Pilots new to first-person-view racing want a small quadcopter that flies out of the box. They steer by its live picture, set the camera's view for faster flying, and rely on satellite position hold when they lose their bearings. They also fly at dusk, so they must see which way it points.

A brand that sells online will ship it. It must arrive with nothing bent, and a buyer who breaks a propeller, leg or motor should mend it at home without soldering, not return the craft. It must take the pack that the brand already sells: 105 × 34 × 23 mm, 169 g with its XT60 plug, 2.2 Ah, 55 A at most. Old packs swell by up to 2 mm.

The maker is a metal and plastics shop that also assembles electronics. It can't work carbon laminate, and final assembly is by hand.

| Need | Target or limit |
|---|---|
| Volume | 12,000 a year |
| Racing class | 250 mm between diagonal rotor axes, ± 2 mm |
| Mass with pack, no added camera | 750 g at most |
| Added action camera | 75 g |
| Supply | 11.1 V |
| Mean draw in gentle flight, no added camera | 125 W |
| Flight time at that draw | 0.17 h |
| Rotor speed at full throttle | 20,000 rpm |
| Full thrust, action camera aboard | 2.5 times the weight |
| View of the flying camera | level to 30° up, set by hand |
| Range in the open | control (2.4 GHz) 1,000 m, picture (5.8 GHz) 300 m |
| Packed, propellers off, antennas stowed | 230 × 250 × 135 mm |
| Air | −10 to 40 °C, dry |
| Home repair | propeller, leg, motor: no soldering |

**Design reasoning**

## What each rotor must lift

I design for 649 g with the pack, or 724 g with the action camera. Hovering then takes 0.724 × 9.81 / 4 = 1.78 N a rotor. Thrust of 2.5 times the weight takes 4.4 N, so I aim at 4.6 N.

Thrust doesn't strain the arms. The rear motor stands about 75 mm out from its clamp, so the moment is 4.6 × 75 = 345 N mm. Even 10 mm of net width, less than the holes leave anywhere, sees 345 × 6 / (10 × 2.5²) = 33 MPa. Crashes and stiffness decide the plates.

## Where the pack goes

The pack is the heaviest single item and more than half as long as the body, so it settles the layout.

| Choice | Option | Result |
|---|---|---|
| Pack | on the top deck | centre 46 mm above the arms; 105 mm of pack fills a 108 mm deck and leaves no place for the action camera |
| | **between the arms** | centre at 38 mm, arms' mid-plane at 38.75 mm |
| Arms | one X-shaped plate | would cut through the pack's space |
| | **front plate and two rear arms** | the pack passes between them; one stamping, turned over, makes both rear arms |
| Arm sheet | steel of equal stiffness | 1.75 mm thick, but twice the mass |
| | 6061 aluminium | as stiff, but yields at about half the load |
| | **7075-T6, 2.5 mm** | about 500 MPa yield |
| Compass | above the battery plug, 30 mm away | about 18 µT of stray field in hover |
| | **in a pod over the nose, 112 mm away** | about 1.3 µT |

The stray field is that of the plug's two leads, 7.2 mm apart: 2×10⁻⁷ × 11.3 A × 0.0072 / r². The earth's field is about 50 µT. In the pod, the supply leads of each front speed controller add about 1 µT. The pod's steel screw ends 0.65 mm under the satellite module, and its lid's steel screw stands about 4 mm ahead of it. Their fields aren't counted here; both must be changed for non-magnetic ones before release.

The craft becomes a stack: battery plate at 24 mm over the floor, arms at 37.5, power board at 54 and deck at 71.5. The power board doubles as the middle deck. Between the battery mat and the pad under the board there are 26 mm for a 23 mm pack, so a swollen one still slides in from the rear.

## Rotors and their current

The propellers are 142 mm across with about 75 mm pitch. Neighbouring discs clear each other by 176.8 − 142 = 34.8 mm. At 20,000 rpm a pitch of 80 mm would lift about 5 N for 0.052 N m, but the motors would then draw 4 × 13.7 = 55 A, all that the pack allows before the electronics take their share. With 75 mm the torque falls at least as the pitch does, to 0.052 × 75 / 80 = 0.049 N m, and the thrust a little faster, to an estimated 4.6 N.

| Axis | Needs | Has |
|---|---|---|
| Rotor, hovering with camera | 0.049 × 1.78 / 4.6 = 0.019 N m | 0.03 N m lasting |
| Rotor, full throttle | 0.049 N m | 0.055 N m peak |
| Camera tilt | 17 g, less than 10 mm out: under 0.002 N m | about 0.06 N m friction, to be tested |
| Antenna hinge | 2 g at 50 mm: 0.001 N m | fork squeezed by a screw, to be tested |

This power needs no gears. Each motor is an outrunner of 2,500 rpm/V that gives 3.8 mN m an ampere. Full throttle takes 0.049 / 0.0038 = 12.9 A and 20,000 / 2,500 + 12.9 × 0.07 = 8.9 V, so the pack may sag by 2 V. The electronics then take at most 25 W / 9 V = 2.8 A, and the whole craft 4 × 12.9 + 2.8 = 54.4 A. That leaves out the drag of the motors' own iron and bearings: more than (55 − 54.4) / 4 = 0.15 A a motor for it takes the craft over the pack's limit, and motors of this size often need more. The speed controllers are set to cap the rotors at 20,000 rpm, as a fresh pack's 12.6 V would drive them faster and draw more. Two 683 bearings stand 8.5 mm apart between centres. A shim and an E-clip under the lower one hold the bell against the lift. Clockwise rotors have left-hand threads, so that running torque tightens every propeller.

## Camera, antennas and lamps

The camera case turns between two cheeks of the lamp guards. O-rings, squeezed by about a quarter, hold it, and pegs in curved slots stop it at 0 and 30°.

The control antennas lie in nylon rods that lean 46.4° over the horizontal. That puts them 87° apart, so that one of them receives well when the craft banks. Their feed points stand 56 mm above the metal deck. For packing, the rods fold forward beside the pedestal and under the pod. The video antenna unscrews.

On the deck itself an action camera would look at the pedestal and pod, whose top is 30 mm above the deck. So it sits on a plate on four 30 mm spacers, where a rubber pad carries it 34 mm above the deck. A strap round plate and camera is there to keep it from falling on someone. The rods fold past the spacers, so only the camera comes off for packing.

White lamps in front, red ones behind and a red strip on each arm show the heading.

## Pieces

| Pieces | Material | Process and what it asks |
|---|---|---|
| Arms, 2.5 mm; battery plate, deck, chin plate and action camera's seat, 1.5 mm | aluminium 7075-T6 | stamped, anodised; the arms' holes smaller than their thickness are drilled, and two narrow slots milled |
| Legs, frame blocks, side frames, collar, clamps, lamp guards and housings, antenna mount and sockets, controller feet, lead clips | PA6-GF30 | moulded; ribs and cored pockets, with draft |
| Propellers | PA6-GF30 | moulded over a brass insert |
| Nose, side covers, pedestal, pod, camera and controller cases | PC-ABS | moulded; thin shells, rounded inside corners in the nose and tray |
| Video antenna shell | ASA | moulded in three pieces and welded |
| Antenna rods | PA6 | sawn from tube |
| Lamp and indicator lenses | PC | moulded |
| Motor base, cap, rim | aluminium 6061-T6 | turned and milled; bearing seats cut in one chucking |
| Rotor can; shaft | 11SMnPb30; stainless 420 | turned; the shaft is hardened and ground |
| Laminations, 48 a craft | M270-35A | stamped |
| Boards | FR4 | placed and reflowed |
| Battery mat and pad, seat pad | EPDM | die-cut |

All four legs come from one mould. Pack, camera, radio modules, satellite module, magnets, bearings, plugs, fuses, spacers, straps and screws are bought.

## Leads

The pack feeds the power board through the XT60 plug and two 40 A fuses right behind its socket, one for each side's two motors. The side that also feeds the electronics takes about 2 × 12.9 + 2.8 = 28.6 A. The camera and the video transmitter get the pack's voltage through thin leads, which would burn before a 40 A fuse blows, so a 1 A fuse on the board guards these. A speed controller hangs under each arm. It has a latching plug inboard, with two 10 A blades for each pole, and three bullet sockets outboard. Motor leads drop through a sleeved window in the motor's base and a slot in the arm, 2 mm clear of the bell. One 5 V converter feeds the flight controller and receiver, another the lamps and user ports, so a shorted lamp doesn't stop the flight.

## Building and mending

Motors, controllers, lamps, camera unit and electronics are built aside. Front block and side frames go on the battery plate. Each arm is laid on pegs and screwed down before the next. Then come the arms' fittings, legs, camera unit, electronics, covers, nose, deck, action camera's seat, antennas and pod. The pack and propellers go on last.

A propeller unscrews. A leg has two screws that are reached without opening the body. A motor has four screws and three plugs.

## Check against the brief

| Target | Verdict |
|---|---|
| 12,000 a year | tooling suits it; not costed |
| 250 mm class | met: 176.8 × √2 = 250.0 mm |
| 750 g | met: 649 g |
| 75 g camera | lifted: 18.4 N of estimated thrust for 7.1 N of weight; the strap's hold and flight with it to be tested |
| 11.1 V | met for the motors, which need 8.9 V at full throttle; not shown for the 12 V camera and video transmitter, whose data sheets must allow 8.9 to 12.6 V |
| Pack's 55 A at most | not yet shown: 4 × 12.9 + 2.8 = 54.4 A with the rotors capped at 20,000 rpm, but the motors' own drag comes on top and probably takes it over; to be tested, and the draw cut as said below |
| 125 W, 0.17 h | calculated: 24.4 Wh / 125 W = 0.195 h, so 0.17 h uses 87%; draw to be tested |
| 20,000 rpm | calculated, to be tested |
| 2.5 times the weight | 18.4 / 7.1 = 2.6 on estimated thrust; to be tested |
| 0 to 30° view | met |
| Ranges | to be tested |
| Packed size | met: 205 × 221 × 120 mm, even with the video antenna on |
| −10 to 40 °C | to be tested; a cold pack gives less, and 0.17 h leaves only 13% for that, so the manual must ask for a warmed pack |
| Home repair | met |
| Pack, swollen by 2 mm | met: 25 mm in a bay 26 mm high |
| Arrives unbent | drop in its carton to be tested |
| Position hold; heading seen at dusk | to be tested |
| Flies out of the box | not shown: remote control, screen and charger aren't in the model; the brand must say whether it packs them |

These weak spots remain:

- Full throttle draws nearly all that the pack allows, or slightly more than that with the motors' own drag, and leaves the motors about 12% of torque. It's for bursts only. The excess isn't settled: before release, the propellers must be given less pitch, until the measured draw is within 55 A. The thrust has only 4.6 − 4.4 = 0.2 N a rotor to spare; that has to be tested.
- With the action camera, power rises by (724 / 649)^1.5 to about 147 W, and flight time falls to about 8.7 minutes.
- A wide lens on that camera still sees the pod at the foot of its picture. Flight with the mass so high has to be tested, and so has the strap's hold in a crash. So have position hold and picture range, as the camera then shades both antennas.
- The pack has no fuse or protection chip. A buzzer warns below 10.8 V. The power board's fuses cut off a lead that is crushed in a crash, but they can't guard the pack's own leads, which could still set it on fire. That hazard stays open: the brand must be asked for a fuse in the pack's own lead. The 40 A ones must outlast full throttle, as the craft falls if one blows; that has to be tested in the heat. A new fuse has to be soldered in.
- The windings are open to grit and water.
- A bent arm means opening the body.

design.py (build123d, millimetres) builds the pieces and their assembly, and ends with product, the parts list, where each made piece names the folder of its shop programs. Its other words: bodies: what moves as one, the first standing still; joins: how the copies of a body hold; joints: a tree, each at 0 in the pose drawn; holds_by: the pair that keeps a setting, or hand, or load; stops: copies that meet at the end of a range; cables: drawn only; order: each copy with the way it comes from, and how far; show: about six seconds of the product at work; yearly: how many are made in a year; spec: the ratings, loads, sizes and flows of such a product; drives: what moves each axis; tools: tool points with their payload; balances: it walks, flies, swims or balances; tolerances: datums, sizes and fits that matter, by piece. Part 1 of 3:

FILE: design.py
"""The nose points to -y, so the pilot's left is +x."""

from math import cos, hypot, radians, sin, sqrt, tan

from build123d import *


CUT = Mode.SUBTRACT
SIDES, ARC = (1, -1), "arc"
FRONT = Plane(origin=(0, 0, 0), x_dir=(1, 0, 0), z_dir=(0, -1, 0))  # sketches in x, z
FLANK = Plane.YZ  # sketches in y, z

# ---- Mouldings and screws
WALL, DRAFT, BOSS = 1.6, 1.0, 4.8
COVE_R, ROOT_R = WALL / 2, WALL / 4  # inside corners between walls, and at the roots of ribs
PILOT, CLEAR = 1.6, 2.3  # holes for 2 mm thread-forming screws
PEG_D, PEG_HOLE, PEG_SLOT, PEG_OVER = 2.4, 2.5, 3.1, 1  # pegs that locate the layers of the frame

# ---- Levels over the floor
CHIN_Z, BAY_Z, ARM_Z, BOARD_Z, DECK_Z = 14.5, 24, 37.5, 54, 71.5
PLATE_T, ARM_T, BOARD_T, CORNER_R = 1.5, 2.5, 1.6, 1.1
CHIN_TOP, BAY_TOP, DECK_TOP = CHIN_Z + PLATE_T, BAY_Z + PLATE_T, DECK_Z + PLATE_T
ARM_TOP, BOARD_TOP = ARM_Z + ARM_T, BOARD_Z + BOARD_T

# ---- Frame, the half at +x
MOTOR_XY, ARM_END_R = 88.4, 14.1
NOSE_Y, WINDOW_X, WINDOW_Y, WAIST_Y = -107, 19.6, -57, -43
LEG_Y, LEG_W = (-64.5, 56.7), 10
LEG_POST_X, LEG_TAB_X, LEG_TAB_Z, LEG_ROOT_X, EAR_T = 31.3, 22.4, 18.5, 28.2, 1.5
LEG_NUT_Z = BAY_Z - WALL  # floor of the pocket that takes a nut at the rear and a screw's head at the front
NOSE_SCREW, GUARD_PEG, CHIN_SCREW = (27, -101), (35, -103.4), (21.4, -93)
GUARD_SLOT = (2.2, 3.2)
COLLAR_SCREW, COLLAR_WELL = (22, -50), 3.2
CLAMP_SCREW = (22.4, 31.5)
BLOCK_PEG, FRONT_PEG = (12, -50), (23.2, -57.3)  # down into the battery plate, up through the front arm plate
RAIL_PEGS, ROOT_PEGS = ([(LEG_TAB_X, y) for y in ys] for ys in ((20, 44), (36, 52)))  # the same at a rear arm
BOARD_SCREWS = ((9.5, -48.5), (21.6, 8.5), (21, 47.5))
TAIL_LAMP_SCREW, TAIL_LEAD_HOLE = (25.6, 65.9), (41.9, 55.5)
CLIP_SCREWS, CLIP_H = ((38.4, -78.1), (39.1, 28.1)), 2.6
DECK_FRONT_Y, DECK_NOSE_SCREW, DECK_COVER_SCREW, DECK_TAIL_SCREW = -31, (0, -27.8), (15.6, 25), (12.7, 56.3)
DECK_NECK_X, HORN_Y, VTX_SCREW = 10.4, -24.4, (0, 41.3)
COAX_HOLE = (15, 42.3)
COVER_SCREW_Y, COVER_SCREW_Z, COVER_SEAT_X = 19.8, 31.5, 29
BAY_X = 18.7

# ---- Motor: z from the arm's top, the leads leave toward -x
LEAD_ANGLES = (-9.5, 53.5)  # front, rear
LEAD_SLOT = ((-16.9, 3.8, 1.6), (-11, 3.8, 1.6), (-7.55, 2.75, 1.2))  # corners of its half; the motor hides the inner end
LEAD_D, LEAD_R, LEAD_BEND, LEAD_WINDOW = 1.8, 8.9, 5.8, (2.4, 6.1)  # 20 AWG leads drop through a sleeved window in the base, 2 mm inside the bell
MOTOR_BOLTS = ((8, 45), (9.5, 135), (8, 225), (9.5, 315))  # the standard 16 x 19 cross of M3
BASE_D, BASE_T, SCALLOP_AT, SCALLOP_R, SCALLOP_ANGLES = 23.6, 3.5, 12.5, 4.5, (0, 90, 270)
SHOULDER_D, SEAT_D, STEP_D, BASE_H = 10.6, 9, 5.8, 11.5
BEARING_BORE, BEARING_D, BEARING_W, BEARING_Z = 3, 7, 3, (0, 8.5)  # 683
BALL_D, BALL_CIRCLE, INNER_RING_D, SHIELD_BORE = 1.2, 5, 4.3, 4.5
BEARING_SEAT = BEARING_D - 0.012  # a light press
STATOR_D, STATOR_Z, YOKE_R, TEETH, TOOTH_W, TIP_R, TIP_W = 22, 6.8, 5.9, 12, 1.8, 10, 4.2
SHEET_T, SHEETS, SHEET_BORE, KEY_D = 0.35, 12, SEAT_D + 0.01, 1.2
SEAT_PLAY, COAT, COIL_END = 0.03, 0.2, 1
STATOR_TOP = STATOR_Z + SHEETS * SHEET_T
POLES, MAGNET_R, MAGNET_Z, MAGNET_H, MAGNET_ARC = 14, 11.2, 6.6, 4.5, 20
CAN_D, CAN_BORE, CAN_Z, CAN_H = 27.9, 25.9, 5.9, 6
RIM_BORE, RIM_Z, TAB_Z, TABS, TAB_W = 24.2, 4.4, 3.3, 3, 5.5
CAP_UNDER, CAP_RIM, CAP_TOP, CAP_HUB_D, CAP_HUB_TOP = 12.6, 13.1, 14, 9, 16.5
SPOKES, SPOKE_W, VENT_R = 8, 2.3, (5.6, 11.8)
SPIGOT_D, SPIGOT_H = CAN_BORE - 0.02, 0.7
COMB_H, COMB_W = 1.5, 1.1  # teeth on the cap's spigot space the magnets
SHAFT_D = BEARING_BORE - 0.01  # slides through both bearings by hand
SHAFT_END, SHAFT_TIP, THREAD_D, PITCH, THREAD_Z, RELIEF_D = -2, 24.5, 5, 0.8, 17.7, 3.9
SHAFT_SEAT_D, COLLAR_D, COLLAR_Z, NECK_D = 5.02, 6.5, 11.9, 4.2
SHIM_T, CLIP_T, GROOVE_D, GROOVE_Z = 0.3, 0.6, 2.3, -1  # DIN 6799 2.3

# ---- Propeller: z from the hub's seat. Rows: radius, leading edge y and z, trailing edge y and z, thickness; the first rows flare into the hub
HUB_D, HUB_WAIST, HUB_DOME, HUB_H, HUB_BORE = 10.6, 4.2, 7, 13.4, 10
INSERT_AF, INSERT_L, INSERT_GROOVE_D, INSERT_GROOVE = 7, 8.6, 6.2, (3, 5)  # a hexagon takes the torque, a groove the thrust
BLADE = ((2, 4.4, 5.4, -4.3, 2.9, 5.6), (4.5, 5.3, 6, -4.1, 2.6, 4.6), (7, 6.6, 6.6, -4.1, 2.1, 3.3), (10, 7.7, 7, -4.4, 1.6, 2.6), (13, 8.5, 7, -4.7, 1.2, 2.3),
         (16, 9, 6.8, -5, 1, 2.1), (20, 9.3, 6.6, -5, 0.9, 1.9), (25, 9.6, 6.3, -4.8, 0.9, 1.8), (30, 9.8, 6.1, -4.4, 1.05, 1.7), (36, 10, 5.85, -3.8, 1.45, 1.6),
         (42, 10.1, 5.6, -3.2, 1.85, 1.5), (48, 10.2, 5.4, -2.6, 2.2, 1.4), (56, 10.1, 5.3, -1.7, 2.78, 1.3), (61.5, 9.6, 5.13, -1.1, 3.07, 1.2),
         (65.5, 7.6, 4.75, -0.6, 3.35, 1.1), (68.5, 4.6, 4.3, -0.3, 3.5, 1), (71, 1.2, 3.8, 0, 3.6, 0.8))
BLADE_EDGE, ROOT_BULGE, CAMBER = 0.6, 1.8, 0.045
# name, side, end (0 front, 1 rear), sense (1 anticlockwise), angle of the blades, angle of the bell
ROTORS = (("front left", 1, 0, -1, 59.5, -62), ("front right", -1, 0, 1, 119.5, -118), ("rear right", -1, 1, -1, 63.5, -97), ("rear left", 1, 1, 1, 110.5, -80))

# ---- Speed controller: x outward from its standoffs
ESC_AT = (((33, -86.7), 0), ((43.1, 45), 35))
ESC_FROM, ESC_TO, ESC_HALF, ESC_EAR_Y, ESC_EAR_R, ESC_T = -2.8, 41, 8.3, 9.8, 2.8, 1.2
STANDOFF_D, STANDOFF_H, STANDOFF_SHANK, STANDOFF_HOLE, STANDOFF_LAND = 4, 4, 3, 3.1, 4.8
ESC_TOP = ARM_Z - STANDOFF_H
ESC_Z = ESC_TOP - ESC_T
FOOT_X, FOOT_PEG_Y, FOOT_SCREW, FOOT_FLANGE = 36.2, 3.4, (38.3, 6.3), 0.8
BULLET_PITCH, BULLET_DROP, BLADE_PITCH, BLADE_T = 2.8, 2, 2.5, 0.6
BULLET_BODY_X, BULLET_TAIL_X = 35.4, 32.8  # the sockets' solder tails lie open between these
PLUG_BACK, PLUG_HALF, PLUG_WIRE_Z = -8.3, 6.8, ESC_Z - 4.2
HEADER_TO, HEADER_H, LATCH_X, LATCH_Z, BARB = 1.6, 3.2, (-2.2, 0.4), ESC_Z - 1.4, 0.35  # the plug's latches
SLEEVE_X = (8.8, 28.4)

# ---- Lamps: the barrel's back at y = 0, shining toward -y
LAMP_Z, LAMP_L, LAMP_D, LAMP_BORE, LAMP_SCREW, LAMP_TAB_T = 35.9, 7.4, (13, 14.8), 11, 6.4, 2.5
LED_D, LED_T, LED_SEAT, LENS_T = 10.6, 1, 3, 1.2
RING_Y, RING_T, RING_D, RING_BORE, RING_FLAT = -118, 3, 18, 13, 27.2
GUARD_Z, GUARD_LEAD_Z, TROUGH_Z, GUARD_X, CHEEK_X = 22, 30.6, 33, 12.4, (18, 20.4)
# Indicator: x along the arm's edge, y inward from it
INDICATOR_AT = (((60.1, -103.6), 12.8), ((56.4, 74.8), 214.9))
INDICATOR_L, INDICATOR_W, INDICATOR_H, INDICATOR_LIP, INDICATOR_WAIST = 33, 7, 2.9, 2.2, 3.5
NOTCH_L, NOTCH_W, INDICATOR_SCREW, INDICATOR_LEAD_Y = 29, 1.4, (5.5, 9.2), 5.2
STRIP_L, STRIP_Y, STRIP_T = 24, (2.2, 6.8), 0.8

# ---- Camera: about its pivot, looking toward -y
CAMERA_Y, CAMERA_Z, CAMERA_TILT, CAMERA_MOST = -86, 29, 10, 30
CASE_X, CASE_HALF_H, CASE_HALF_L, LENS_REACH, LENS_D = 17.3, 11, 6, 21, 13.4
CAMERA_SCREW, STOP_PEG_R, STOP_PEG_D = (8.8, -7), 6.8, 3.2
PIVOT_D, PIVOT_L, WASHER_T = 3, 3, 0.3  # the screw seats on a sleeve, whose length squeezes an O-ring by a quarter
O_RING_BORE, O_RING_CORD, O_RING_GROOVE = 6, 1.5, (5.8, 9.7, 0.35)  # groove: bore, diameter, depth

# ---- Nose. Rows: the upper edge x, y, z, then the lower edge x, y, z
NOSE = ((22.4, -106.4, 42.6, 22.8, -98, 42.6), (17.6, -105.2, 44.3, 18.3, -96.8, 44.1), (13.8, -102.7, 47.7, 14.8, -94.4, 47.1), (11.3, -99.4, 52.3, 12.6, -91.7, 51.4),
        (9.7, -95, 58, 11.3, -88.2, 56), (8.9, -89, 63.4, 10.6, -84, 60), (8.4, -81.6, 67.3, 10.3, -78.5, 63.3), (8.4, -74, 69.5, 10.5, -72.6, 65.5),
        (9.2, -67, 70.7, 12.4, -66.4, 66.7), (10.8, -60, 71.4, 14.7, -60, 67.4), (11.3, -52, 71.9, 15, -52, 67.9), (11.4, -42, 72.5, 15, -42, 68.5),
        (11.4, DECK_FRONT_Y - 0.2, 73, 15, DECK_FRONT_Y - 0.2, 69))
NOSE_FOOT_H, ARCH_Y, HORN_FOOT_X = 3, -94.8, 13.2
SKIRT_X, SKIRT_Y, SKIRT_R, SKIRT_TOP = 14.3, (-63, -33.5), 6, 70.6
VENTS, VENT_PITCH, VENT_W, VENT_Y, VENT_Z, VENT_LEAN, VENT_FIELD = 10, 2.5, 1.1, -59.2, (58.8, 66.2), 4.8, (-56.4, -35.3)
# ---- Side cover. Rows: z, the front corner x, y, the rear corner x, y, and x of the two rims
COVER = ((26, 30.9, 16.2, 31.5, 23, 28.6, 29.2), (BOARD_Z, 25.9, -5, 35.2, 27, 22.2, 32.4), (BOARD_TOP, 25.9, -5, 35.2, 27, 22.2, 32.4), (DECK_Z, 18.9, 2, 18.6, 46, 16.2, 15.9))

# ---- Satellite pod
PAD_Z, POD_Z, POD_TOP, LID_TOP, LID_T = 72.8, 89.5, 100.4, 102.7, 1.4
PEDESTAL_X, PEDESTAL_Y, PEDESTAL_LEAN, PEDESTAL_WALL, PEDESTAL_SCREW_Y = 6.9, (-58.3, -42), 8.6, 1.3, -45.7
PEDESTAL_BEVEL, PEDESTAL_DRAFT = 1.8, 0.9
GUIDE_W, GUIDE_H, GUIDE_PLAY = 1, 1.2, 0.08  # ribs in both ends of the pedestal keep the compass's heading
POD_X, POD_Y, POD_SHOULDER, LID_SCREW_Y, PATCH_Y, POD_LEAD = 15.4, (-67, -31), -61, -63.2, -45.6, (2.6, -40.8)
GPS_W, GPS_Z, NOSE_LEAD_Y, PLUG_WAY = 25, 95.8, -51, (8.4, 3.6)  # the way passes the lead's six-pole plug

# ---- Antennas
HINGE_X, HINGE_Y, HINGE_Z, ROD_ANGLE, FOLD = 12.3, 49.5, 80.6, 46.4, 92
TONGUE_R, SOCKET_FROM, SOCKET_TO, ROD_D, ROD_WALL, ROD_FROM, ROD_TO = 2.6, 4.4, 19.5, 3.8, 0.8, 10, 100
FORK_FRONT, FORK_BACK, FORK_SLOT, FORK_TOP, FORK_UNDER, COAX_ENTRY = 3, 4.3, 1.2, 2.8, 5.2, 7.2
SOCKET_FLAT, COAX_WAY, COAX_SLOT = 3.2, 2.2, (2, 3)
COAX_D, QUARTER_WAVE = 1.1, 31  # 2.4 GHz
TONGUE_T = 2 * FORK_SLOT + 0.04  # tight in the fork, whose screw sets the friction
FORK_WALL_Y = HINGE_Y + TONGUE_R + 0.05
MAST_Y, SMA_D, SMA_Z, SMA_TOP, STEM_D = 68, 6.35, 77.8, 86.3, 5.6  # SMA, 1/4-36
SMA_PITCH, SMA_AF, SMA_NUT_H, SMA_WASHER_T = 0.706, 8, 1.6, 0.4
CAP_D, BOWL_Z, BAND_Z, DOME_Z, DOME_TOP, SHELL, DOME_PANEL = 34.4, 101.6, 107.8, 110.8, 119.6, 1.2, 13.5

# ---- Modules and battery
FC_Z, FC_T, FC_X, FC_Y, FC_HOLE_X, FC_HOLE_Y, FC_CASE_TOP, USB_Y = 60, 1.2, 13, (-23, 16), 10.3, (-20.3, 13.3), 67, -9.4
# Sockets and wire pads of the power board, the half at +x
ESC_PADS = (((10.6, -57.2), (6.9, -57.2), (3.6, -57.2)), ((22.8, 14.2), (19.1, 14.2), (23.5, 17.8)))  # plus, minus, signal
LAMP_SOCKETS, CAMERA_SOCKET, RADIO_SOCKET, RIBBON_Y = ((9.2, -62.6), (20.2, 22.6)), (0, -62.6), (18.4, 23), 12.6
PORT_AT, RECEIVER_Y, XT60_Y, TAIL_Y = (17.4, -20.5), 25.5, 61, (44.6, 50, 60)
XT60_PIN, XT60_HOLE = (3.6, XT60_Y - 16.85), 2.7  # XT60PW-M
VTX_X, VTX_Y, VTX_Z = 10.2, (31, 73), (65.5, 69.8)
BATTERY, BATTERY_Y, MAT_X, MAT_Y, MAT_T = (34, 105, 23), 10.5, 17, (-42, 62), 1  # the bay is 26 high, for a thick or swollen pack
STRAP_Y, STRAP_W, STRAP_T = -10.5, 14, 0.8
XT60_TAB, JOINT_H, PAD_T, PAD_Y, PAD_HOLE = (6.8, XT60_Y - 10.85), 0.9, 1.5, (38, 56), 4.6  # the pad over the socket's solder joints
FUSE_AT, FUSE = (5.3, 40.7), (10, 3.1, 3.1)  # between the socket and the receiver
# Action camera's seat: its spacers stand between the folded antenna rods, and the strap runs between the spacers
SEAT_X, SEAT_Y, SEAT_POSTS, SEAT_POST_D, SEAT_POST_H, SEAT_HOLE = 12, (2, 33), ((5, 8.5), (5, 26.5)), 5, 30, 3.2
SEAT_Z, SEAT_PAD_T, SEAT_HEAD_HOLE, SEAT_STRAP_Y, SEAT_STRAP_W = DECK_TOP + SEAT_POST_H, 2.5, 6.5, 17.5, 12


# ---------------------------------------------------------------- Sketch and feature helpers
def outline(corners, plane=Plane.XY, lift=0):
    """A face on a plane from its corners: (u, v), (u, v, radius), or (u, v, ARC) for an arc between its neighbours."""
    spots, runs = [Vector(c[0], c[1], lift) for c in corners], []
    for k, corner in enumerate(corners):
        here = spots[k]
        if len(corner) < 3 or not corner[2]:
            runs.append([here])
            continue
        if corner[2] == ARC:
            runs.append([spots[k - 1], here, spots[(k + 1) % len(spots)]])
            continue
        back, on = (spots[k - 1] - here).normalized(), (spots[(k + 1) % len(spots)] - here).normalized()
        half = radians(back.get_angle(on)) / 2
        run = corner[2] / tan(half)
        runs.append([here + back * run, here + (back + on).normalized() * corner[2] * (1 / sin(half) - 1), here + on * run])
    edges = []
    for run, after in zip(runs, runs[1:] + runs[:1]):
        if len(run) == 3:
            edges.append(Edge.make_three_point_arc(*run))
        if (after[0] - run[-1]).length > 1e-5:
            edges.append(Edge.make_line(run[-1], after[0]))
    face = Face(Wire(edges))
    return (face if face.normal_at().Z > 0 else -face).moved(plane.location)


def inset(corners, by):
    """The same corners with every side moved inward."""
    sense = 1 if sum(a[0] * b[1] - b[0] * a[1] for a, b in zip(corners, [*corners[1:], corners[0]])) > 0 else -1
    spots, out = [Vector(c[0], c[1]) for c in corners], []
    for k, corner in enumerate(corners):
        a, b = (spots[k] - spots[k - 1]).normalized(), (spots[(k + 1) % len(spots)] - spots[k]).normalized()
        moved = spots[k] + Vector(-a.Y - b.Y, a.X + b.X) * (sense * by / (1 + a.dot(b)))
        radius = corner[2] if len(corner) > 2 else 0
        out.append((moved.X, moved.Y, radius and max(radius - (by if a.cross(b).Z * sense > 0 else -by), 0.3)))
    return out


def both(half):
    """An outline symmetric about x = 0 from its half."""
    return [*half, *((-c[0], *c[1:]) for c in reversed(half) if c[0])]


def pairs(*spots):
    return [(side * x, y) for x, y in spots for side in SIDES if x or side > 0]


def oblong(x0, x1, y0, y1, radius=0):
    return [(x0, y0, radius), (x1, y0, radius), (x1, y1, radius), (x0, y1, radius)]


def polar(radius, angle):
    return radius * cos(radians(angle)), radius * sin(radians(angle))


def hexagon(across):
    return [polar(across / sqrt(3), 30 + 60 * k) for k in range(6)]


def spot(place, x, y):
    """Where a point of a placed piece lies in plan."""
    p = (place * Pos(x, y)).position
    return p.X, p.Y


def block(corners, start, end, draft=DRAFT, plane=Plane.XY, mode=Mode.ADD):
    """An extrusion of true size at start that narrows toward end by its draft."""
    if not draft:
        return extrude(outline(corners, plane, start), end - start, dir=plane.z_dir, mode=mode)
    return loft([outline(corners, plane, start), outline(inset(corners, abs(end - start) * tan(radians(draft))), plane, end)], ruled=True, mode=mode)


def posts(spots, d, start, end, draft=DRAFT, plane=Plane.XY, mode=Mode.ADD):
    """Round bosses or pins of true size at start."""
    r, tip = d / 2, d / 2 - abs(end - start) * tan(radians(draft))
    seats = [Plane(plane.from_local_coords((u, v, start)), z_dir=plane.z_dir * (1 if end > start else -1)) for u, v in spots]
    return add([Solid.make_cone(r, tip, abs(end - start), at) if draft else Solid.make_cylinder(r, abs(end - start), at) for at in seats], mode=mode)


def holes(spots, d, start, end, plane=Plane.XY, draft=0):
    return posts(spots, d, start, end, draft, plane, CUT)


def pegs(spots, start, end):
    """Locating pegs with a lead-in."""
    tip = end - (0.4 if end > start else -0.4)
    posts(spots, PEG_D, start, tip, 0.55)
    posts(spots, PEG_D - 2 * abs(tip - start) * tan(radians(0.55)), tip, end, 40)


def peg_holes(spots, start, end):
    """A hole for the first of two pegs, and a slot along their line for the second."""
    first, (x, y) = spots
    u, v = (PEG_HOLE / 2, PEG_SLOT / 2) if first[0] == x else (PEG_SLOT / 2, PEG_HOLE / 2)
    holes([first], PEG_HOLE, start, end)
    block(oblong(x - u, x + u, y - v, y + v, PEG_HOLE / 2), start, end, 0, mode=CUT)


def turned(profile, mode=Mode.ADD):
    """A profile of (radius, z) revolved about z."""
    return revolve(outline(profile, FRONT), Axis.Z, mode=mode)


def ring(bore, d, start, end):
    with BuildPart() as part:
        posts([(0, 0)], d, start, end, 0)
        holes([(0, 0)], bore, start, end)
    return part.part


def opposite(piece):
    """The same piece for the other side."""
    with BuildPart() as part:
        add(piece.mirror(Plane.YZ))
    return part.part


def on_arm(table, side, end, z=0, turn=180):
    (x, y), angle = table[end]
    return Pos(side * x, y, z) * Rot(0, 0, angle if side > 0 else turn - angle)


def motor_at(side, end):
    return on_arm([((MOTOR_XY, way * MOTOR_XY), angle) for way, angle in zip((-1, 1), LEAD_ANGLES)], side, end, ARM_TOP)


def esc_at(side, end):
    return on_arm(ESC_AT, side, end)


def indicator_at(side, end):
    return on_arm(INDICATOR_AT, side, end, turn=0)


def indicator_screw(side, end):
    return spot(indicator_at(side, end), (side if end == 0 else -side) * INDICATOR_SCREW[0], INDICATOR_SCREW[1])


def lamp_at(side, end):
    x, y = (NOSE_SCREW, TAIL_LAMP_SCREW)[end]
    return Pos(side * x, y, LAMP_Z) * Rot(0, 0, 180 * end) * Pos(0, -LAMP_SCREW)


def hinge_at(side):
    """The rod's frame: z along the raised rod, x along the pivot toward the screw's head."""
    along, up = polar(1, ROD_ANGLE)
    return Plane((side * HINGE_X, HINGE_Y, HINGE_Z), x_dir=(-side * up, 0, along), z_dir=(side * along, 0, up)).location


ARMS = [(side, end) for _, side, end, *_ in ROTORS]


# ---------------------------------------------------------------- Plates
def arm_end(end):
    """The corners of an arm from its indicator's inner end round the motor."""
    way = 1 if end == 0 else -1
    notch = [(*spot(indicator_at(1, end), way * x, y), r) for x, y, r in
             ((-NOTCH_L / 2, 0, 0), (-NOTCH_L / 2, NOTCH_W, CORNER_R), (NOTCH_L / 2, NOTCH_W, CORNER_R), (NOTCH_L / 2, 0, 0))]
    centre = Pos(MOTOR_XY, -way * MOTOR_XY)
    start, stop = ((-128, 90), (165, -47.2))[end]
    nose = [(*spot(centre, *polar(ARM_END_R, start + (stop - start) * k / 4)), ARC if k % 2 else 0) for k in range(5)]
    return [*notch, ((78.2, -98.6, 2), (73, 87.2, 5))[end], *nose]


def arm_holes(side, end):
    """The holes that every arm has: motor, leads, speed controller, indicator, leg."""
    motor, esc = motor_at(side, end), esc_at(side, end)
    through = (ARM_Z - 1, ARM_TOP + 1)
    holes([spot(motor, 0, 0)], 7, *through)
    near, far = sorted({r for r, _ in MOTOR_BOLTS})
    for _, angle in MOTOR_BOLTS:
        block([(*spot(motor * Rot(0, 0, angle), x, y), r) for x, y, r in oblong(near - 1.6, far + 1.6, -1.6, 1.6, 1.6)], *through, 0, mode=CUT)
    block([(*spot(motor, x, y), r) for y, x, r in both([(y, x, r) for x, y, r in LEAD_SLOT])], *through, 0, mode=CUT)
    holes([spot(esc, FOOT_X, way * FOOT_PEG_Y) for way in SIDES], 1.6, *through)
    mine = [(side * x, y) for x, y in (CLIP_SCREWS[end], (LEG_POST_X, LEG_Y[end]), (LEG_TAB_X, LEG_Y[end]))]
    holes([*mine, spot(esc, 0, ESC_EAR_Y), spot(esc, 0, -ESC_EAR_Y), spot(esc, FOOT_X, 0), indicator_screw(side, end)], CLEAR, *through)
    holes([spot(indicator_at(side, end), 0, INDICATOR_LEAD_Y)], 3.3, *through)


def guard_slot(side, by=0):
    (x, y), (u, v) = GUARD_PEG, (size / 2 - by for size in GUARD_SLOT)
    return oblong(side * x - u, side * x + u, y - v, y + v, u)


def make_front_arm_plate():
    rear_edge = ARM_END_R - MOTOR_XY
    with BuildPart() as plate:
        block(both([(WINDOW_X, WINDOW_Y, 3), (WINDOW_X, -96.4, 2), (11.4, -97, 1), (11.4, -104.5), (GUARD_X, NOSE_Y, 0.5), (44, NOSE_Y),
                    *arm_end(0), (39.8, rear_edge, 2), (24.8, WAIST_Y, 1.5)]), ARM_Z, ARM_TOP, 0)
        for side in SIDES:
            arm_holes(side, 0)
            block(guard_slot(side), ARM_Z, ARM_TOP, 0, mode=CUT)
        holes(pairs(NOSE_SCREW, COLLAR_SCREW), CLEAR, ARM_Z, ARM_TOP)
        peg_holes(pairs(FRONT_PEG), ARM_Z, ARM_TOP)
    return plate.part


def make_rear_arm():
    with BuildPart() as plate:
        block([(19, 26.8, 1.5), (19, 69.5, 1), (30.7, 69.5, 1), (30.7, 64.3, 1.6), (40.4, 64.3, 2), *arm_end(1),
               (38, 22.3, 3.5), (34.9, 24.2), (34.2, 32.6, 1.6), (26.8, 32.6, 1.6), (26.8, 26.8, 0.8)], ARM_Z, ARM_TOP, 0)
        arm_holes(1, 1)
        holes([CLAMP_SCREW, TAIL_LAMP_SCREW], CLEAR, ARM_Z, ARM_TOP)
        holes([TAIL_LEAD_HOLE], 3.3, ARM_Z, ARM_TOP)
        peg_holes(ROOT_PEGS, ARM_Z, ARM_TOP)
    return plate.part


def make_battery_plate():
    with BuildPart() as plate:
        block(both([(16, -58, 3), (17.5, -69.5, 1.5), (28, -69.5, 1.5), (28, -51, 3), (24.5, WAIST_Y, 3), (24.5, -9.5, 3), (27, 0, 3), (27, 24), (28, 28), (28, 62, 2)]), BAY_Z, BAY_TOP, 0)
        for side in SIDES:
            block(oblong(side * 17, side * 21, -38, -2, 1.2), BAY_Z, BAY_TOP, 0, mode=CUT)  # strap slots
            peg_holes([(side * x, y) for x, y in RAIL_PEGS], BAY_Z, BAY_TOP)
        peg_holes(pairs(BLOCK_PEG), BAY_Z, BAY_TOP)
        for y in (-36, -4, 28):
            block(oblong(-11, 11, y, y + 26, 4), BAY_Z, BAY_TOP, 0, mode=CUT)  # lightening windows
        holes(pairs(COLLAR_SCREW, CLAMP_SCREW, *((LEG_TAB_X, y) for y in LEG_Y)), CLEAR, BAY_Z, BAY_TOP)
    return plate.part


def make_deck():
    with BuildPart() as plate:
        block(both([(DECK_NECK_X, DECK_FRONT_Y, 1), (DECK_NECK_X, HORN_Y + 0.6, CORNER_R), (12.2, HORN_Y + 0.6), (18.6, 2, 3), (18.3, 46, 3), (16.4, 57, 3), (9, 77, 3)]), DECK_Z, DECK_TOP, 0)
        block(both([(0, -21.3, 1.2), (4.3, -18.2, 1.2), (10.4, 1.2, 1.2), (4.2, 4.5, 1.2), (2, 2.2, 1.2)]), DECK_Z, DECK_TOP, 0, mode=CUT)
        block(oblong(-5.2, 0.5, 31.3, 35.1, CORNER_R), DECK_Z, DECK_TOP, 0, mode=CUT)  # display switch
        block(oblong(-5.1, 5.1, 36.3, 38.8, CORNER_R), DECK_Z, DECK_TOP, 0, mode=CUT)  # channel switch
        holes([(12.4, 37.6)], 4.5, DECK_Z, DECK_TOP)  # reaches the receiver's bind button
        holes([(0, MAST_Y)], 6.6, DECK_Z, DECK_TOP)
        holes(pairs(DECK_NOSE_SCREW, DECK_COVER_SCREW, DECK_TAIL_SCREW, COAX_HOLE, VTX_SCREW), CLEAR, DECK_Z, DECK_TOP)
        holes(pairs(*SEAT_POSTS), SEAT_HOLE, DECK_Z, DECK_TOP)
    return plate.part


def make_camera_seat():
    """Lifts an action camera over the satellite pod."""
    with BuildPart() as seat:
        block(oblong(-SEAT_X, SEAT_X, *SEAT_Y, 3), 0, PLATE_T, 0)
        holes(pairs(*SEAT_POSTS), SEAT_HOLE, 0, PLATE_T)
    return seat.part


def make_chin_plate():
    with BuildPart() as plate:
        block(both([(17.5, -87.5, 1.5), (17.8, -97.2, 4.8), (28.2, -97.2, 4.8), (28, -86, 5), (17, -76, 3)]), CHIN_Z, CHIN_TOP, 0)
        holes(pairs(CHIN_SCREW), CLEAR, CHIN_Z, CHIN_TOP)
    return plate.part


# ---------------------------------------------------------------- Frame mouldings
def leg_nut_pocket(end):
    with BuildPart() as pocket:
        block([(LEG_TAB_X + x, y) for x, y in hexagon(4.1)], LEG_NUT_Z, end, -0.6)
    return pocket.part


def make_leg():
    side = [(55.3, 0, 2), (71.8, 0, 2), (71.8, 4.4, 0.8), (64.4, 4.4, 1), (34.3, 32.2, 1), (34.3, ARM_Z), (LEG_ROOT_X, ARM_Z), (LEG_ROOT_X, BAY_Z),
            (19.2, BAY_Z), (19.2, LEG_TAB_Z, 0.5), (31.7, LEG_TAB_Z, 2)]
    pockets = ([(56.6, 1.6, 1.6), (62.6, 3.4, 1.4), (47.8, 17.1, 0.8), (48.8, 7.6, 1)], [(46.8, 9.1, 0.8), (45.7, 19, 1), (33.9, 29.9, 0.8), (30.4, 22, 1.2)])
    with BuildPart() as leg:
        for way in SIDES:
            block(side, 0, way * LEG_W / 2, plane=FRONT)
        for way in SIDES:
            for pocket in pockets:
                block(pocket, way * LEG_W / 2, way * WALL / 2, plane=FRONT, mode=CUT)
            block(oblong(25.8, 29, LEG_TAB_Z + 1.5, BAY_Z - 1.5, 0.8), way * LEG_W / 2, way * WALL / 2, plane=FRONT, mode=CUT)
            block(oblong(LEG_ROOT_X + 1.5, 32.6, 30.4, ARM_Z - 1.5, 0.8), way * LEG_W / 2, way * 2.2, plane=FRONT, mode=CUT)
        holes([(LEG_POST_X, 0)], PILOT, ARM_Z, ARM_Z - 6.5)
        holes([(LEG_TAB_X, 0)], CLEAR, BAY_Z, LEG_NUT_Z)
        add(leg_nut_pocket(LEG_TAB_Z), mode=CUT)
    return leg.part


def make_front_block():
    # The spacer between battery plate and front arm plate
    plan = both([(WINDOW_X, WINDOW_Y, 2), (WINDOW_X, -68.6, 2), (27.8, -68.6, 2), (27.8, -50.5, 3), (24.3, WAIST_Y - 0.4, 2)])
    screws = pairs(COLLAR_SCREW, (LEG_TAB_X, LEG_Y[0]))
    with BuildPart() as spacer:
        block(plan, BAY_TOP, ARM_Z)
        block(both([(18.6, WINDOW_Y + WALL, 1), (18.6, WAIST_Y - 2, 1)]), BAY_TOP, ARM_Z - WALL, mode=CUT)
        for side in SIDES:
            for x0, x1, y0, y1 in ((WINDOW_X + WALL, 26.2, -61.6, -53), (20, 23.4, -47.4, WAIST_Y - 2)):
                block(oblong(side * x0, side * x1, y0, y1, 1), BAY_TOP, ARM_Z - WALL, mode=CUT)
        for x in (-6, 6):
            block(oblong(x - 0.6, x + 0.6, WINDOW_Y + 1, WAIST_Y - 1.4), ARM_Z - 1, BAY_TOP, 0.5)
        posts(pairs(BLOCK_PEG), 3.2, BAY_TOP, ARM_Z - 1, -0.6)
        pegs(pairs(BLOCK_PEG), BAY_TOP, BAY_Z + 0.1)
        pegs(pairs(FRONT_PEG), ARM_Z, ARM_TOP + PEG_OVER)
        holes(screws, CLEAR + 0.3, BAY_TOP, ARM_Z, draft=0.6)
    return spacer.part


def make_collar():
    """The faceted rim round the nose window; the power board lies on its back."""
    def crown(by, floor):
        half = [(29.6 - by, -84 + by, floor), (29.6 - by, -53.4 - by / 3, floor), (24.7 - by * 0.6, WAIST_Y - 0.2 - by, floor),
                (29.4 - by, -83.8 + by, 43 - by / 2), (29.3 - by, -53.6 - by / 3, 44.6 - by / 2), (24.5 - by * 0.6, WAIST_Y - 0.5 - by, 46.6 - by * 0.7),
                (24.6 - by / 3, -78 + by / 3, 46.2 - by), (24.6 - by / 3, -60, 49.6 - by), (15 - by / 3, -54.4 + by / 3, BOARD_Z - by), (15 - by / 3, WAIST_Y - 0.7 - by, BOARD_Z - by)]
        return [(side * x, y, z) for x, y, z in half for side in SIDES]

    def window(by, mode):
        """Upright to a shoulder that rises toward the back, then flaring."""
        shoulder = Plane((0, WINDOW_Y, 47 - by / 2), x_dir=(1, 0, 0), z_dir=(0, -0.18, 1))
        sections = [outline(oblong(-WINDOW_X - by, WINDOW_X + by, -90, WINDOW_Y + by, 3 + by), lift=ARM_TOP - 1)]
        sections += [outline(oblong(-WINDOW_X - x - by, WINDOW_X + x + by, -33, y + by, 3 + by + y), shoulder, z) for z, x, y in ((0, 0.15, 0.15), (8.4, 13, 5.4))]
        return loft(sections, ruled=True, mode=mode)

    with BuildPart() as room:
        ConvexPolyhedron(crown(WALL + COVE_R, ARM_TOP - 0.5))
        window(WALL + COVE_R, CUT)
        offset(amount=COVE_R)  # rounds every inside corner
        posts(pairs(COLLAR_SCREW, FRONT_PEG, (LEG_TAB_X, LEG_Y[0])), BOSS, ARM_TOP - 1, BOARD_Z, -DRAFT, mode=CUT)
        posts(pairs((FRONT_PEG[0] - 2, FRONT_PEG[1] - 0.8)), 3.2, ARM_TOP - 1, BOARD_Z, -DRAFT, mode=CUT)  # joins the peg's boss to the wall
        posts(pairs(BOARD_SCREWS[0]), BOSS - 0.3, BOARD_Z - 7, BOARD_Z, -DRAFT, mode=CUT)
        posts(pairs((LEG_POST_X, LEG_Y[0])), 7.6, ARM_TOP - 1, BOARD_Z, -DRAFT, mode=CUT)
    with BuildPart() as collar:
        ConvexPolyhedron(crown(0, ARM_TOP))
        window(0, CUT)
        add(room.part, mode=CUT)
        ears = pairs((LEG_POST_X, LEG_Y[0]))
        posts(ears, 6.4, ARM_TOP, ARM_TOP + EAR_T)
        holes(ears, 4.4, ARM_TOP + EAR_T, BOARD_Z, draft=-DRAFT)
        holes(ears, CLEAR, ARM_TOP, ARM_TOP + EAR_T)
        holes(pairs((LEG_TAB_X, LEG_Y[0])), PILOT, ARM_TOP, ARM_TOP + 5.6)  # a front leg comes off from below
        holes(pairs(COLLAR_SCREW), PILOT, ARM_TOP, ARM_TOP + 6.2)
        holes(pairs(COLLAR_SCREW), COLLAR_WELL, ARM_TOP + 6.2, BOARD_Z, draft=-DRAFT)
        holes(pairs(FRONT_PEG), PEG_HOLE + 0.2, ARM_TOP, ARM_TOP + 7.4, draft=0.6)
        holes(pairs(BOARD_SCREWS[0]), PILOT, BOARD_Z, BOARD_Z - 5.6)
    return collar.part


def make_side_frame_left():
    """The rail under a rear arm, with a pillar for the power board and a seat for the cover."""
    (x, y), rib = BOARD_SCREWS[1], RAIL_PEGS[1][1]
    with BuildPart() as frame:
        block([(BAY_X, y - 3.2, 1.5), (24.6, y - 3.2, 1.5), (24.6, 17.2), (COVER_SEAT_X, 17.6), (COVER_SEAT_X, 22), (27, 22.6), (27, 61.5, 2), (BAY_X, 61.5, 1.5)], BAY_TOP, ARM_Z, 0.6)
        block(oblong(BAY_X + 0.3, 24.3, y - 2.8, y + 2.8, 1.6), ARM_Z, BOARD_Z, 0.6)
        for y0, y1, outer in ((y + 3.4, 17, 23.1), (23, CLAMP_SCREW[1] - 2.8, 25.5), (CLAMP_SCREW[1] + 2.8, rib - 1.4, 25.5), (rib + 1.4, LEG_Y[1] - 2.8, 25.5)):
            block(oblong(BAY_X + 1.5, outer, y0, y1, 0.8), BAY_TOP, ARM_Z - WALL, mode=CUT)
        pegs(RAIL_PEGS, BAY_TOP, BAY_Z + 0.1)
        pegs(ROOT_PEGS, ARM_Z, ARM_TOP + PEG_OVER)
        holes([(x, y)], 2.8, BAY_TOP, BOARD_Z - 7.2, draft=0.6)
        holes([(x, y)], PILOT, BOARD_Z, BOARD_Z - 5.6)
        holes([CLAMP_SCREW, (LEG_TAB_X, LEG_Y[1])], CLEAR + 0.3, BAY_TOP, ARM_Z, draft=0.6)
        holes([(COVER_SCREW_Y, COVER_SCREW_Z)], PILOT, COVER_SEAT_X, BAY_X, FLANK)
    return frame.part


def make_side_frame_right():
    return opposite(make_side_frame_left())


def make_arm_clamp_left():
    """Lies on the root of a rear arm and carries the power board's tail."""
    with BuildPart() as clamp:
        block(oblong(BAY_X, 26, 27.5, 60.3, 1.2), ARM_TOP, ARM_TOP + 2)
        block([(BAY_X + 0.2, 28.4, 1.4), (25.2, 28.4, 1.4), (25.2, 35, 1.4), (23.6, 39, 2), (23.6, 53.4, 1.4), (BAY_X + 0.2, 53.4, 1.4)], ARM_TOP + 2, BOARD_Z, 0.6)
        block(oblong(BAY_X + 1.6, 22.2, 38.4, 44.6, 0.6), ARM_TOP, BOARD_Z - WALL, 0.6, mode=CUT)
        for peg, floor in zip(ROOT_PEGS, (BOARD_Z - WALL, ARM_TOP + PEG_OVER + 0.15)):
            holes([peg], PEG_HOLE + 0.1, ARM_TOP, floor, draft=0.6)
        holes([CLAMP_SCREW], PILOT, ARM_TOP, ARM_TOP + 7.2)
        holes([CLAMP_SCREW], 3.2, BOARD_Z, ARM_TOP + 8.4, draft=DRAFT)
        holes([BOARD_SCREWS[2]], PILOT, BOARD_Z, BOARD_Z - 5.6)
        holes([BOARD_SCREWS[2]], 2.2, ARM_TOP, BOARD_Z - 7, draft=DRAFT)
        holes([(LEG_TAB_X, LEG_Y[1])], CLEAR, ARM_TOP, ARM_TOP + 2)
    return clamp.part


def make_arm_clamp_right():
    return opposite(make_arm_clamp_left())


def make_tail_block():
    """A portal over the battery socket: it carries the deck, under which the video transmitter hangs."""
    front, middle, back = TAIL_Y
    inner, outer, shelf = VTX_X + 0.3, 15, VTX_Z[0] - 0.3
    over, under = [(inner, shelf), (inner, DECK_Z), (outer, DECK_Z)], [(inner, BOARD_TOP), (inner, shelf - 1.2)]
    with BuildPart() as tail:
        block(both([*over, (outer, BOARD_TOP + WALL), (23.6, BOARD_TOP + WALL), (23.6, BOARD_TOP), *under]), -middle, -front, 0.6, FRONT)
        block(both([*over, (outer, BOARD_TOP), *under]), -middle, -back, 0.6, FRONT)
        for side in SIDES:
            block(oblong(side * (inner + 1.4), side * (outer - 1.4), BOARD_TOP + 2, shelf - 2, 0.6), -back, -middle - 3, 0.6, FRONT, CUT)
            block(oblong(side * (inner + 1.4), side * (outer - 1.4), BOARD_TOP + 2, DECK_Z - 1.6, 0.6), -front, -middle + 0.8, 0.6, FRONT, CUT)
        holes(pairs(BOARD_SCREWS[2]), CLEAR, BOARD_TOP - 1, BOARD_TOP + WALL)
        holes(pairs(DECK_TAIL_SCREW), PILOT, DECK_Z, DECK_Z - 5.6)
    return tail.part


def stop_peg(tilt):
    """Where the camera's stop peg stands in y, z."""
    return CAMERA_Y - STOP_PEG_R * sin(radians(tilt)), CAMERA_Z - STOP_PEG_R * cos(radians(tilt))


def guard_box():
    return oblong(GUARD_X, 30.4, NOSE_Y, -97.2, 1)


def guard_hollows():
    """The trough under the lamp, the box's room, the seat of the lamp's tab and the way for its lead."""
    x = NOSE_SCREW[0]
    with BuildPart() as hollows:
        block([(x - 7.9, 45), (x - 7.7, RING_FLAT + 1.1, 3.6), (x + 7.7, RING_FLAT + 1.1, 3.6), (x + 7.9, 45)], -RING_Y - RING_T, -NOSE_Y, 0, FRONT)
        block(inset(guard_box(), 1.4), ARM_Z, GUARD_Z + WALL, 0.6)
        block(oblong(x - 3.9, x + 3.9, NOSE_Y - 0.5, -96.8), ARM_Z + 0.5, ARM_Z - LAMP_TAB_T, 0)
        block(oblong(x - 5, x - 1.6, NOSE_Y - 0.5, -96.8), ARM_Z + 0.5, GUARD_LEAD_Z, 0.6)
    return hollows.part


def make_lamp_guard_left():
    """A ring ahead of the headlamp, a box under the arm plate, and a cheek for the camera."""
    x, (inner, outer), back = NOSE_SCREW[0], CHEEK_X, RING_Y + RING_T
    cheek = oblong(inner, outer, -98, CAMERA_Y + 5.4)
    with BuildPart() as bezel:
        turned([(0, 0), (RING_D / 2, 0), (RING_D / 2, RING_T - 0.8), (RING_D / 2 - 0.8, RING_T), (0, RING_T)])
    with BuildPart() as guard:
        add(bezel.part.moved(Pos(x, back, LAMP_Z) * FRONT.location))
        block(oblong(x - 9, x + 9, RING_Y - 1, back + 1), RING_FLAT, RING_FLAT - 2, 0, mode=CUT)
        block([(x - 8.9, TROUGH_Z), (x - 8.9, RING_FLAT + 0.1, 4.6), (x + 8.9, RING_FLAT + 0.1, 4.6), (x + 8.9, TROUGH_Z)], -back + 1, -NOSE_Y - 0.6, 0, FRONT)
        for end in (GUARD_Z, ARM_Z):
            block(guard_box(), LAMP_Z, end, 0.6)
        for end in (31, ARM_Z):
            block(oblong(29, 36.4, NOSE_Y + 0.1, -101.4, 0.8), LAMP_Z, end, 0.6)
        for end in (CAMERA_Z - STOP_PEG_R - 3.4, ARM_Z):
            block(cheek, LAMP_Z, end, 0.6)
        for end in (CHIN_TOP, ARM_Z):
            posts([CHIN_SCREW], 5.8, LAMP_Z, end, 0.6)
        add(guard_hollows(), mode=CUT)
        posts([NOSE_SCREW], 4.4, ARM_Z - LAMP_TAB_T, GUARD_Z + 1, -0.6)
        block(guard_slot(1, 0.15), ARM_Z, ARM_Z + 2, 0)
        holes([NOSE_SCREW], PILOT, ARM_Z, ARM_Z - 9.6)
        holes([NOSE_SCREW], 2.2, GUARD_Z, ARM_Z - 11, draft=DRAFT)
        holes([CHIN_SCREW], PILOT, CHIN_TOP, CHIN_TOP + 5.6)
        holes([CHIN_SCREW], 2.8, ARM_Z, CHIN_TOP + 7.2, draft=0.6)
        holes([(x, LAMP_Z)], RING_BORE, -RING_Y, -back, FRONT)
        add(guard_pivot(), mode=CUT)
    return guard.part


def guard_pivot():
    """The camera's pivot hole and the curved slot that ends its tilt."""
    with BuildPart() as cutter:
        with BuildSketch(FLANK.offset(CHEEK_X[0] - 0.3)):
            SlotArc(Edge.make_three_point_arc(stop_peg(0), stop_peg(CAMERA_MOST / 2), stop_peg(CAMERA_MOST)), STOP_PEG_D + 0.06)
            with Locations((CAMERA_Y, CAMERA_Z)):
                Circle(PIVOT_D / 2 + 0.1)
        extrude(amount=CHEEK_X[1] - CHEEK_X[0] + 0.35, dir=(1, 0, 0))
    return cutter.part


def make_lamp_guard_right():
    return opposite(make_lamp_guard_left())


# ---------------------------------------------------------------- Canopy
def nose_edges(skin=0, below=0):
    """The upper and the lower edge of the nose's side, or of the room that lies a skin inside it."""
    upper, lower = [], []
    for xt, yt, zt, xb, yb, zb in NOSE:
        down = Vector(0, yb - yt, zb - zt).normalized()
        lean = (xb - xt) / hypot(yb - yt, zb - zt)
        widest = GUARD_X - skin if skin and zt < 55 else xb + 1  # under the arch the room is as narrow as the camera's opening
        for edge, y, z, x, step in ((upper, yt, zt, min(xt + lean * skin - skin * hypot(1, lean), widest - 0.3), skin),
                                    (lower, yb, zb, min(xb + lean * below - skin * hypot(1, lean), widest), below)):
            edge.append(Vector(x, y, z) + down * step)
    return upper, lower


def nose_body(skin=0, below=0):
    upper, lower = nose_edges(skin, below)
    for edge in (upper, lower) if skin else ():
        edge[0], edge[-1] = edge[0] - (0, 0, 0.8), edge[-1] + (0, 0.6, 0)
    rails = [[Vector(side * p.X, p.Y, p.Z) for p in edge] for edge, side in ((upper, 1), (lower, 1), (lower, -1), (upper, -1))]
    curves = [Edge.make_spline(rail, parameters=list(range(len(rail)))) for rail in rails]
    skins = [Face.make_surface_from_curves(curves[k - 1], curves[k]) for k in range(4)]
    ends = [Face(Wire.make_polygon([rail[k] for rail in rails])) for k in (0, -1)]
    return Solid(Shell(skins + ends)).fix()


def plug_way(y):
    wide, deep = PLUG_WAY
    return oblong(-wide / 2, wide / 2, y - deep / 2, y + deep / 2, 0.8)


def vent_slots():
    with BuildPart() as slots:
        rise = (VENT_Z[1] - VENT_Z[0]) / VENT_LEAN
        half = VENT_W / 2 * hypot(1, rise) / rise
        for k in range(VENTS):
            foot = VENT_Y + k * VENT_PITCH
            y0, y1 = max(foot, VENT_FIELD[0]), min(foot + VENT_LEAN, VENT_FIELD[1])
            low, high = (VENT_Z[0] + (y - foot) * rise for y in (y0, y1))
            block([(y0 - half, low, 0.3), (y0 + half, low, 0.3), (y1 + half, high, 0.3), (y1 - half, high, 0.3)], SKIRT_X - 2, SKIRT_X + 1.2, 0, FLANK)
    return slots.part


def pedestal_plan(lean=0):
    (y0, y1), x = (y + lean for y in PEDESTAL_Y), PEDESTAL_X
    return both([(x - PEDESTAL_BEVEL, y0), (x, y0 + PEDESTAL_BEVEL), (x, y1 - PEDESTAL_BEVEL), (x - PEDESTAL_BEVEL, y1)])


def pedestal_guides(z, way, y0, y1):
    """Two ribs that lie against the pedestal's side walls at its foot or its head."""
    x = PEDESTAL_X - PEDESTAL_WALL - (z - PAD_Z) * tan(radians(PEDESTAL_DRAFT)) - GUIDE_PLAY
    for side in SIDES:
        block(oblong(side * (x - GUIDE_W), side * x, y0, y1), z, z + way * GUIDE_H, 3)


def skirt_plan(back, skin=0):
    return both([(SKIRT_X - skin, SKIRT_Y[0] + skin, SKIRT_R - skin), (SKIRT_X - skin, back)])


def room_under_band():
    """Ahead of the skirt, with rounded corners under its roof."""
    with BuildPart() as room:
        add(nose_body(WALL, 1))
        block(skirt_plan(0), DECK_TOP, BOARD_TOP, 0.6, mode=CUT)
        roof = max(room.faces(), key=lambda face: face.normal_at().Z)
        fillet(roof.edges().sort_by(Axis.Y)[1:], COVE_R)
    return room.part


def room_in_skirt():
    """Open below and behind, with rounded corners under its roof and its bevels."""
    with BuildPart() as room:
        add(nose_body(WALL, 3))
        block(skirt_plan(DECK_FRONT_Y + 1), BOARD_TOP - 1, VENT_Z[1] + 0.6, 0)
        block(skirt_plan(DECK_FRONT_Y, WALL), DECK_Z + 0.5, BOARD_TOP - 0.5, -0.6, mode=Mode.INTERSECT)
        fillet(room.edges().filter_by_position(Axis.Z, VENT_Z[1], DECK_TOP).filter_by_position(Axis.Y, *SKIRT_Y), COVE_R)
    return room.part

def make_nose():
    y0, y1 = PEDESTAL_Y
    slots, horn_x, horn_z = vent_slots(), DECK_NECK_X + 0.2, DECK_Z - WALL / 2
    with BuildPart() as skirt:
        block(skirt_plan(SKIRT_Y[1]), SKIRT_TOP, BOARD_TOP, 0.6)
        for side in SIDES:  # its top runs out in the band's wall
            loft([outline([(side * (xt - 0.5), zt), (side * (xb - 0.4), zb), (side * 18, zb), (side * 18, zt)], FRONT, -yb) for xt, _, zt, xb, yb, zb in NOSE[8:]], ruled=True, mode=CUT)
    with BuildPart() as nose:
        add(nose_body())
        add(room_under_band(), mode=CUT)
        for side in SIDES:
            block(oblong(side * GUARD_X, side * 31.7, NOSE_Y + 0.3, -97.6, 1.4), ARM_TOP, ARM_TOP + NOSE_FOOT_H)
            block(oblong(side * 14, side * 17.4, -104, -99, 1), ARM_TOP, ARM_TOP + 2.6, mode=CUT)
        with BuildSketch(Plane.XY.offset(ARM_TOP - 1)):
            with BuildLine():
                arch = Spline((GUARD_X + 0.5, NOSE_Y - 0.8), (8, ARCH_Y - 3.9), (0, ARCH_Y), (-8, ARCH_Y - 3.9), (-GUARD_X - 0.5, NOSE_Y - 0.8))
                Line(arch @ 1, arch @ 0)
            make_face()
        extrude(amount=25, dir=(0, 0, 1), mode=CUT)
        add(skirt.part)
        add(room_in_skirt(), mode=CUT)
        block(pedestal_plan(), PAD_Z, 71.1, -DRAFT)
        pedestal_guides(PAD_Z, 1, y0 + 3, y1 - 2.4)
        block(both([(9.6, DECK_FRONT_Y - 2), (9.6, DECK_FRONT_Y + 1), (4, HORN_Y, 2)]), DECK_Z, DECK_Z - WALL, 0)
        for side in SIDES:  # two horns run on beside the deck
            ConvexPolyhedron([(side * x, y, z) for y, foot in ((DECK_FRONT_Y - 0.6, HORN_FOOT_X), (HORN_Y, 12))
                              for x, z in ((horn_x, horn_z), (horn_x, DECK_TOP - 0.1), (11.4, DECK_TOP - 0.1), (foot, horn_z))])
        block(oblong(-9.4, 9.4, DECK_FRONT_Y - 2, DECK_FRONT_Y - 0.3), DECK_Z + 0.4, DECK_Z - 1, 0)
        posts([DECK_NOSE_SCREW], BOSS, DECK_Z - 1, DECK_Z - 5)
        posts([(0, PEDESTAL_SCREW_Y)], BOSS, 71.2, 65.4)
        holes([DECK_NOSE_SCREW, (0, PEDESTAL_SCREW_Y)], PILOT, PAD_Z + 1, 65)
        block(plug_way(NOSE_LEAD_Y), PAD_Z + 1, 68, 0, mode=CUT)
        holes(pairs(NOSE_SCREW), CLEAR, ARM_TOP, ARM_TOP + 3)
        holes(pairs(NOSE_SCREW), 4.6, ARM_TOP + WALL, ARM_TOP + 4)
        add([slots, slots.mirror(Plane.YZ)], mode=CUT)
    return nose.part


def cover_body(skin=0, past=0):
    """The side cover's solid, or the room that lies a skin inside it."""
    rows = [[(rim0 - past, y0 - 0.25 + skin * 1.15), (x0 - skin * 0.9, y0 + skin * 1.15), (x1 - skin * 1.1, y1 - skin * 1.15), (rim1 - past, y1 + 0.25 - skin * 1.15)]
            for _, x0, y0, x1, y1, rim0, rim1 in COVER]
    return Solid.make_loft([Wire.make_polygon([(x, y, row[0]) for x, y in corners]) for corners, row in zip(rows, COVER)], ruled=True)


def make_side_cover_left():
    x, y = DECK_COVER_SCREW
    seat = [(COVER_SCREW_Y, COVER_SCREW_Z)]
    with BuildPart() as lugs:
        block(oblong(y - 2.6, y + 2.6, DECK_Z - 4.4, DECK_Z + 0.2), 24, x - 2.4, 0.6, FLANK)
        posts(seat, 5.2, 34, COVER_SEAT_X, plane=FLANK)
        add(cover_body(0.5, 12), mode=Mode.INTERSECT)
    with BuildPart() as cover:
        add(cover_body())
        add(cover_body(1.4, 1.5), mode=CUT)
        add(lugs.part)
        holes(seat, CLEAR, COVER_SEAT_X - 1, 34, FLANK)
        holes(seat, 4.2, COVER_SEAT_X + 1.3, 34, FLANK)
        holes([DECK_COVER_SCREW], PILOT, DECK_Z, DECK_Z - 4.6)
    return cover.part


def make_side_cover_right():
    return opposite(make_side_cover_left())


# ---------------------------------------------------------------- Satellite pod
def pedestal_body(skin):
    taper = (POD_Z - PAD_Z) * tan(radians(PEDESTAL_DRAFT))
    ends = ((PAD_Z, 0, skin), (POD_Z, PEDESTAL_LEAN, skin + taper))
    return Solid.make_loft([outline(inset(pedestal_plan(lean), by), lift=z).outer_wire() for z, lean, by in ends], ruled=True)


def make_pedestal():
    with BuildPart() as pedestal:
        add(pedestal_body(0))
        add(pedestal_body(PEDESTAL_WALL), mode=CUT)
    return pedestal.part


def pod_plan():
    front, back = POD_Y
    crown = front - 1.9
    return [(POD_X, back, 1.6), (-POD_X, back, 1.6), (-POD_X, POD_SHOULDER, 3), (0, crown, 15), (POD_X, POD_SHOULDER, 3)]


def make_pod_tray():
    floor, ledge = POD_Z + WALL, POD_TOP - LID_T
    y0, y1 = (y + PEDESTAL_LEAN for y in PEDESTAL_Y)
    with BuildPart() as room:
        block([(x, y, max(r, WALL)) for x, y, r in inset(pod_plan(), WALL + 0.1)], ledge, floor)
        fillet(room.faces().sort_by(Axis.Z)[0].edges(), COVE_R)
    with BuildPart() as tray:
        block(pod_plan(), POD_TOP, POD_Z)
        block(inset(pod_plan(), 1), POD_TOP, ledge, 0, mode=CUT)
        add(room.part, mode=CUT)
        for side in SIDES:
            block(oblong(side * 9.6, side * 10.8, PATCH_Y - 11.3, PATCH_Y + 11.3, 0.5), GPS_Z, floor - 0.5, -0.6)  # ribs under the module
        bottom = tray.faces().filter_by(Plane.XY).filter_by_position(Axis.Z, floor - 0.1, floor + 0.1).sort_by(SortBy.AREA)[-1]
        fillet(bottom.inner_wires().edges(), ROOT_R)
        posts([(0, LID_SCREW_Y)], 4.4, ledge - 1, floor - 0.5, -DRAFT)
        block(oblong(-WALL, WALL, POD_Y[0] + 1, LID_SCREW_Y), ledge - 1, floor - 0.5, -DRAFT)  # joins the boss to the wall
        pedestal_guides(POD_Z, -1, y0 + 2.5, y1 - 3.1)
        posts([(0, PEDESTAL_SCREW_Y)], 4.4, POD_Z, PAD_Z, 0.55)  # a sleeve down to the nose takes the screw's force
        holes([(0, LID_SCREW_Y)], PILOT, ledge, ledge - 6.6)
        holes([(0, PEDESTAL_SCREW_Y)], CLEAR + 0.2, floor, PAD_Z, draft=0.55)
        block(plug_way(POD_LEAD[1]), POD_Z, floor, 0, mode=CUT)
    return tray.part


def make_pod_lid():
    under, half = POD_TOP - LID_T, 13.6
    with BuildPart() as lid:
        block(inset(pod_plan(), 1.15), under, POD_TOP, 0)
        block(oblong(-half, half, PATCH_Y - half - 0.6, PATCH_Y + half - 0.4, 5.4), POD_TOP, LID_TOP, 3)
        chamfer(lid.faces().sort_by(Axis.Z)[-1].edges(), 0.8)
        block(oblong(-11.9, 11.9, PATCH_Y - 12.3, PATCH_Y + 11.5, 4), under, LID_TOP - LID_T, 3, mode=CUT)
        block(oblong(-POD_X, POD_X, POD_Y[1] - 1.5, POD_Y[1]), under, POD_TOP, 0, mode=CUT)  # room for the gate's stub
        posts([(0, LID_SCREW_Y)], 4.2, under, under - 1, 0)
        holes([(0, LID_SCREW_Y)], 3.9, POD_TOP, under + 0.3)
        holes([(0, LID_SCREW_Y)], CLEAR, POD_TOP, under - 1)
    return lid.part


# ---------------------------------------------------------------- Antennas
def on_fork(along, across):
    """A point of the fork in x, z, from the pivot along the rod and across it."""
    c, s = polar(1, ROD_ANGLE)
    return HINGE_X + along * c - across * s, HINGE_Z + along * s + across * c
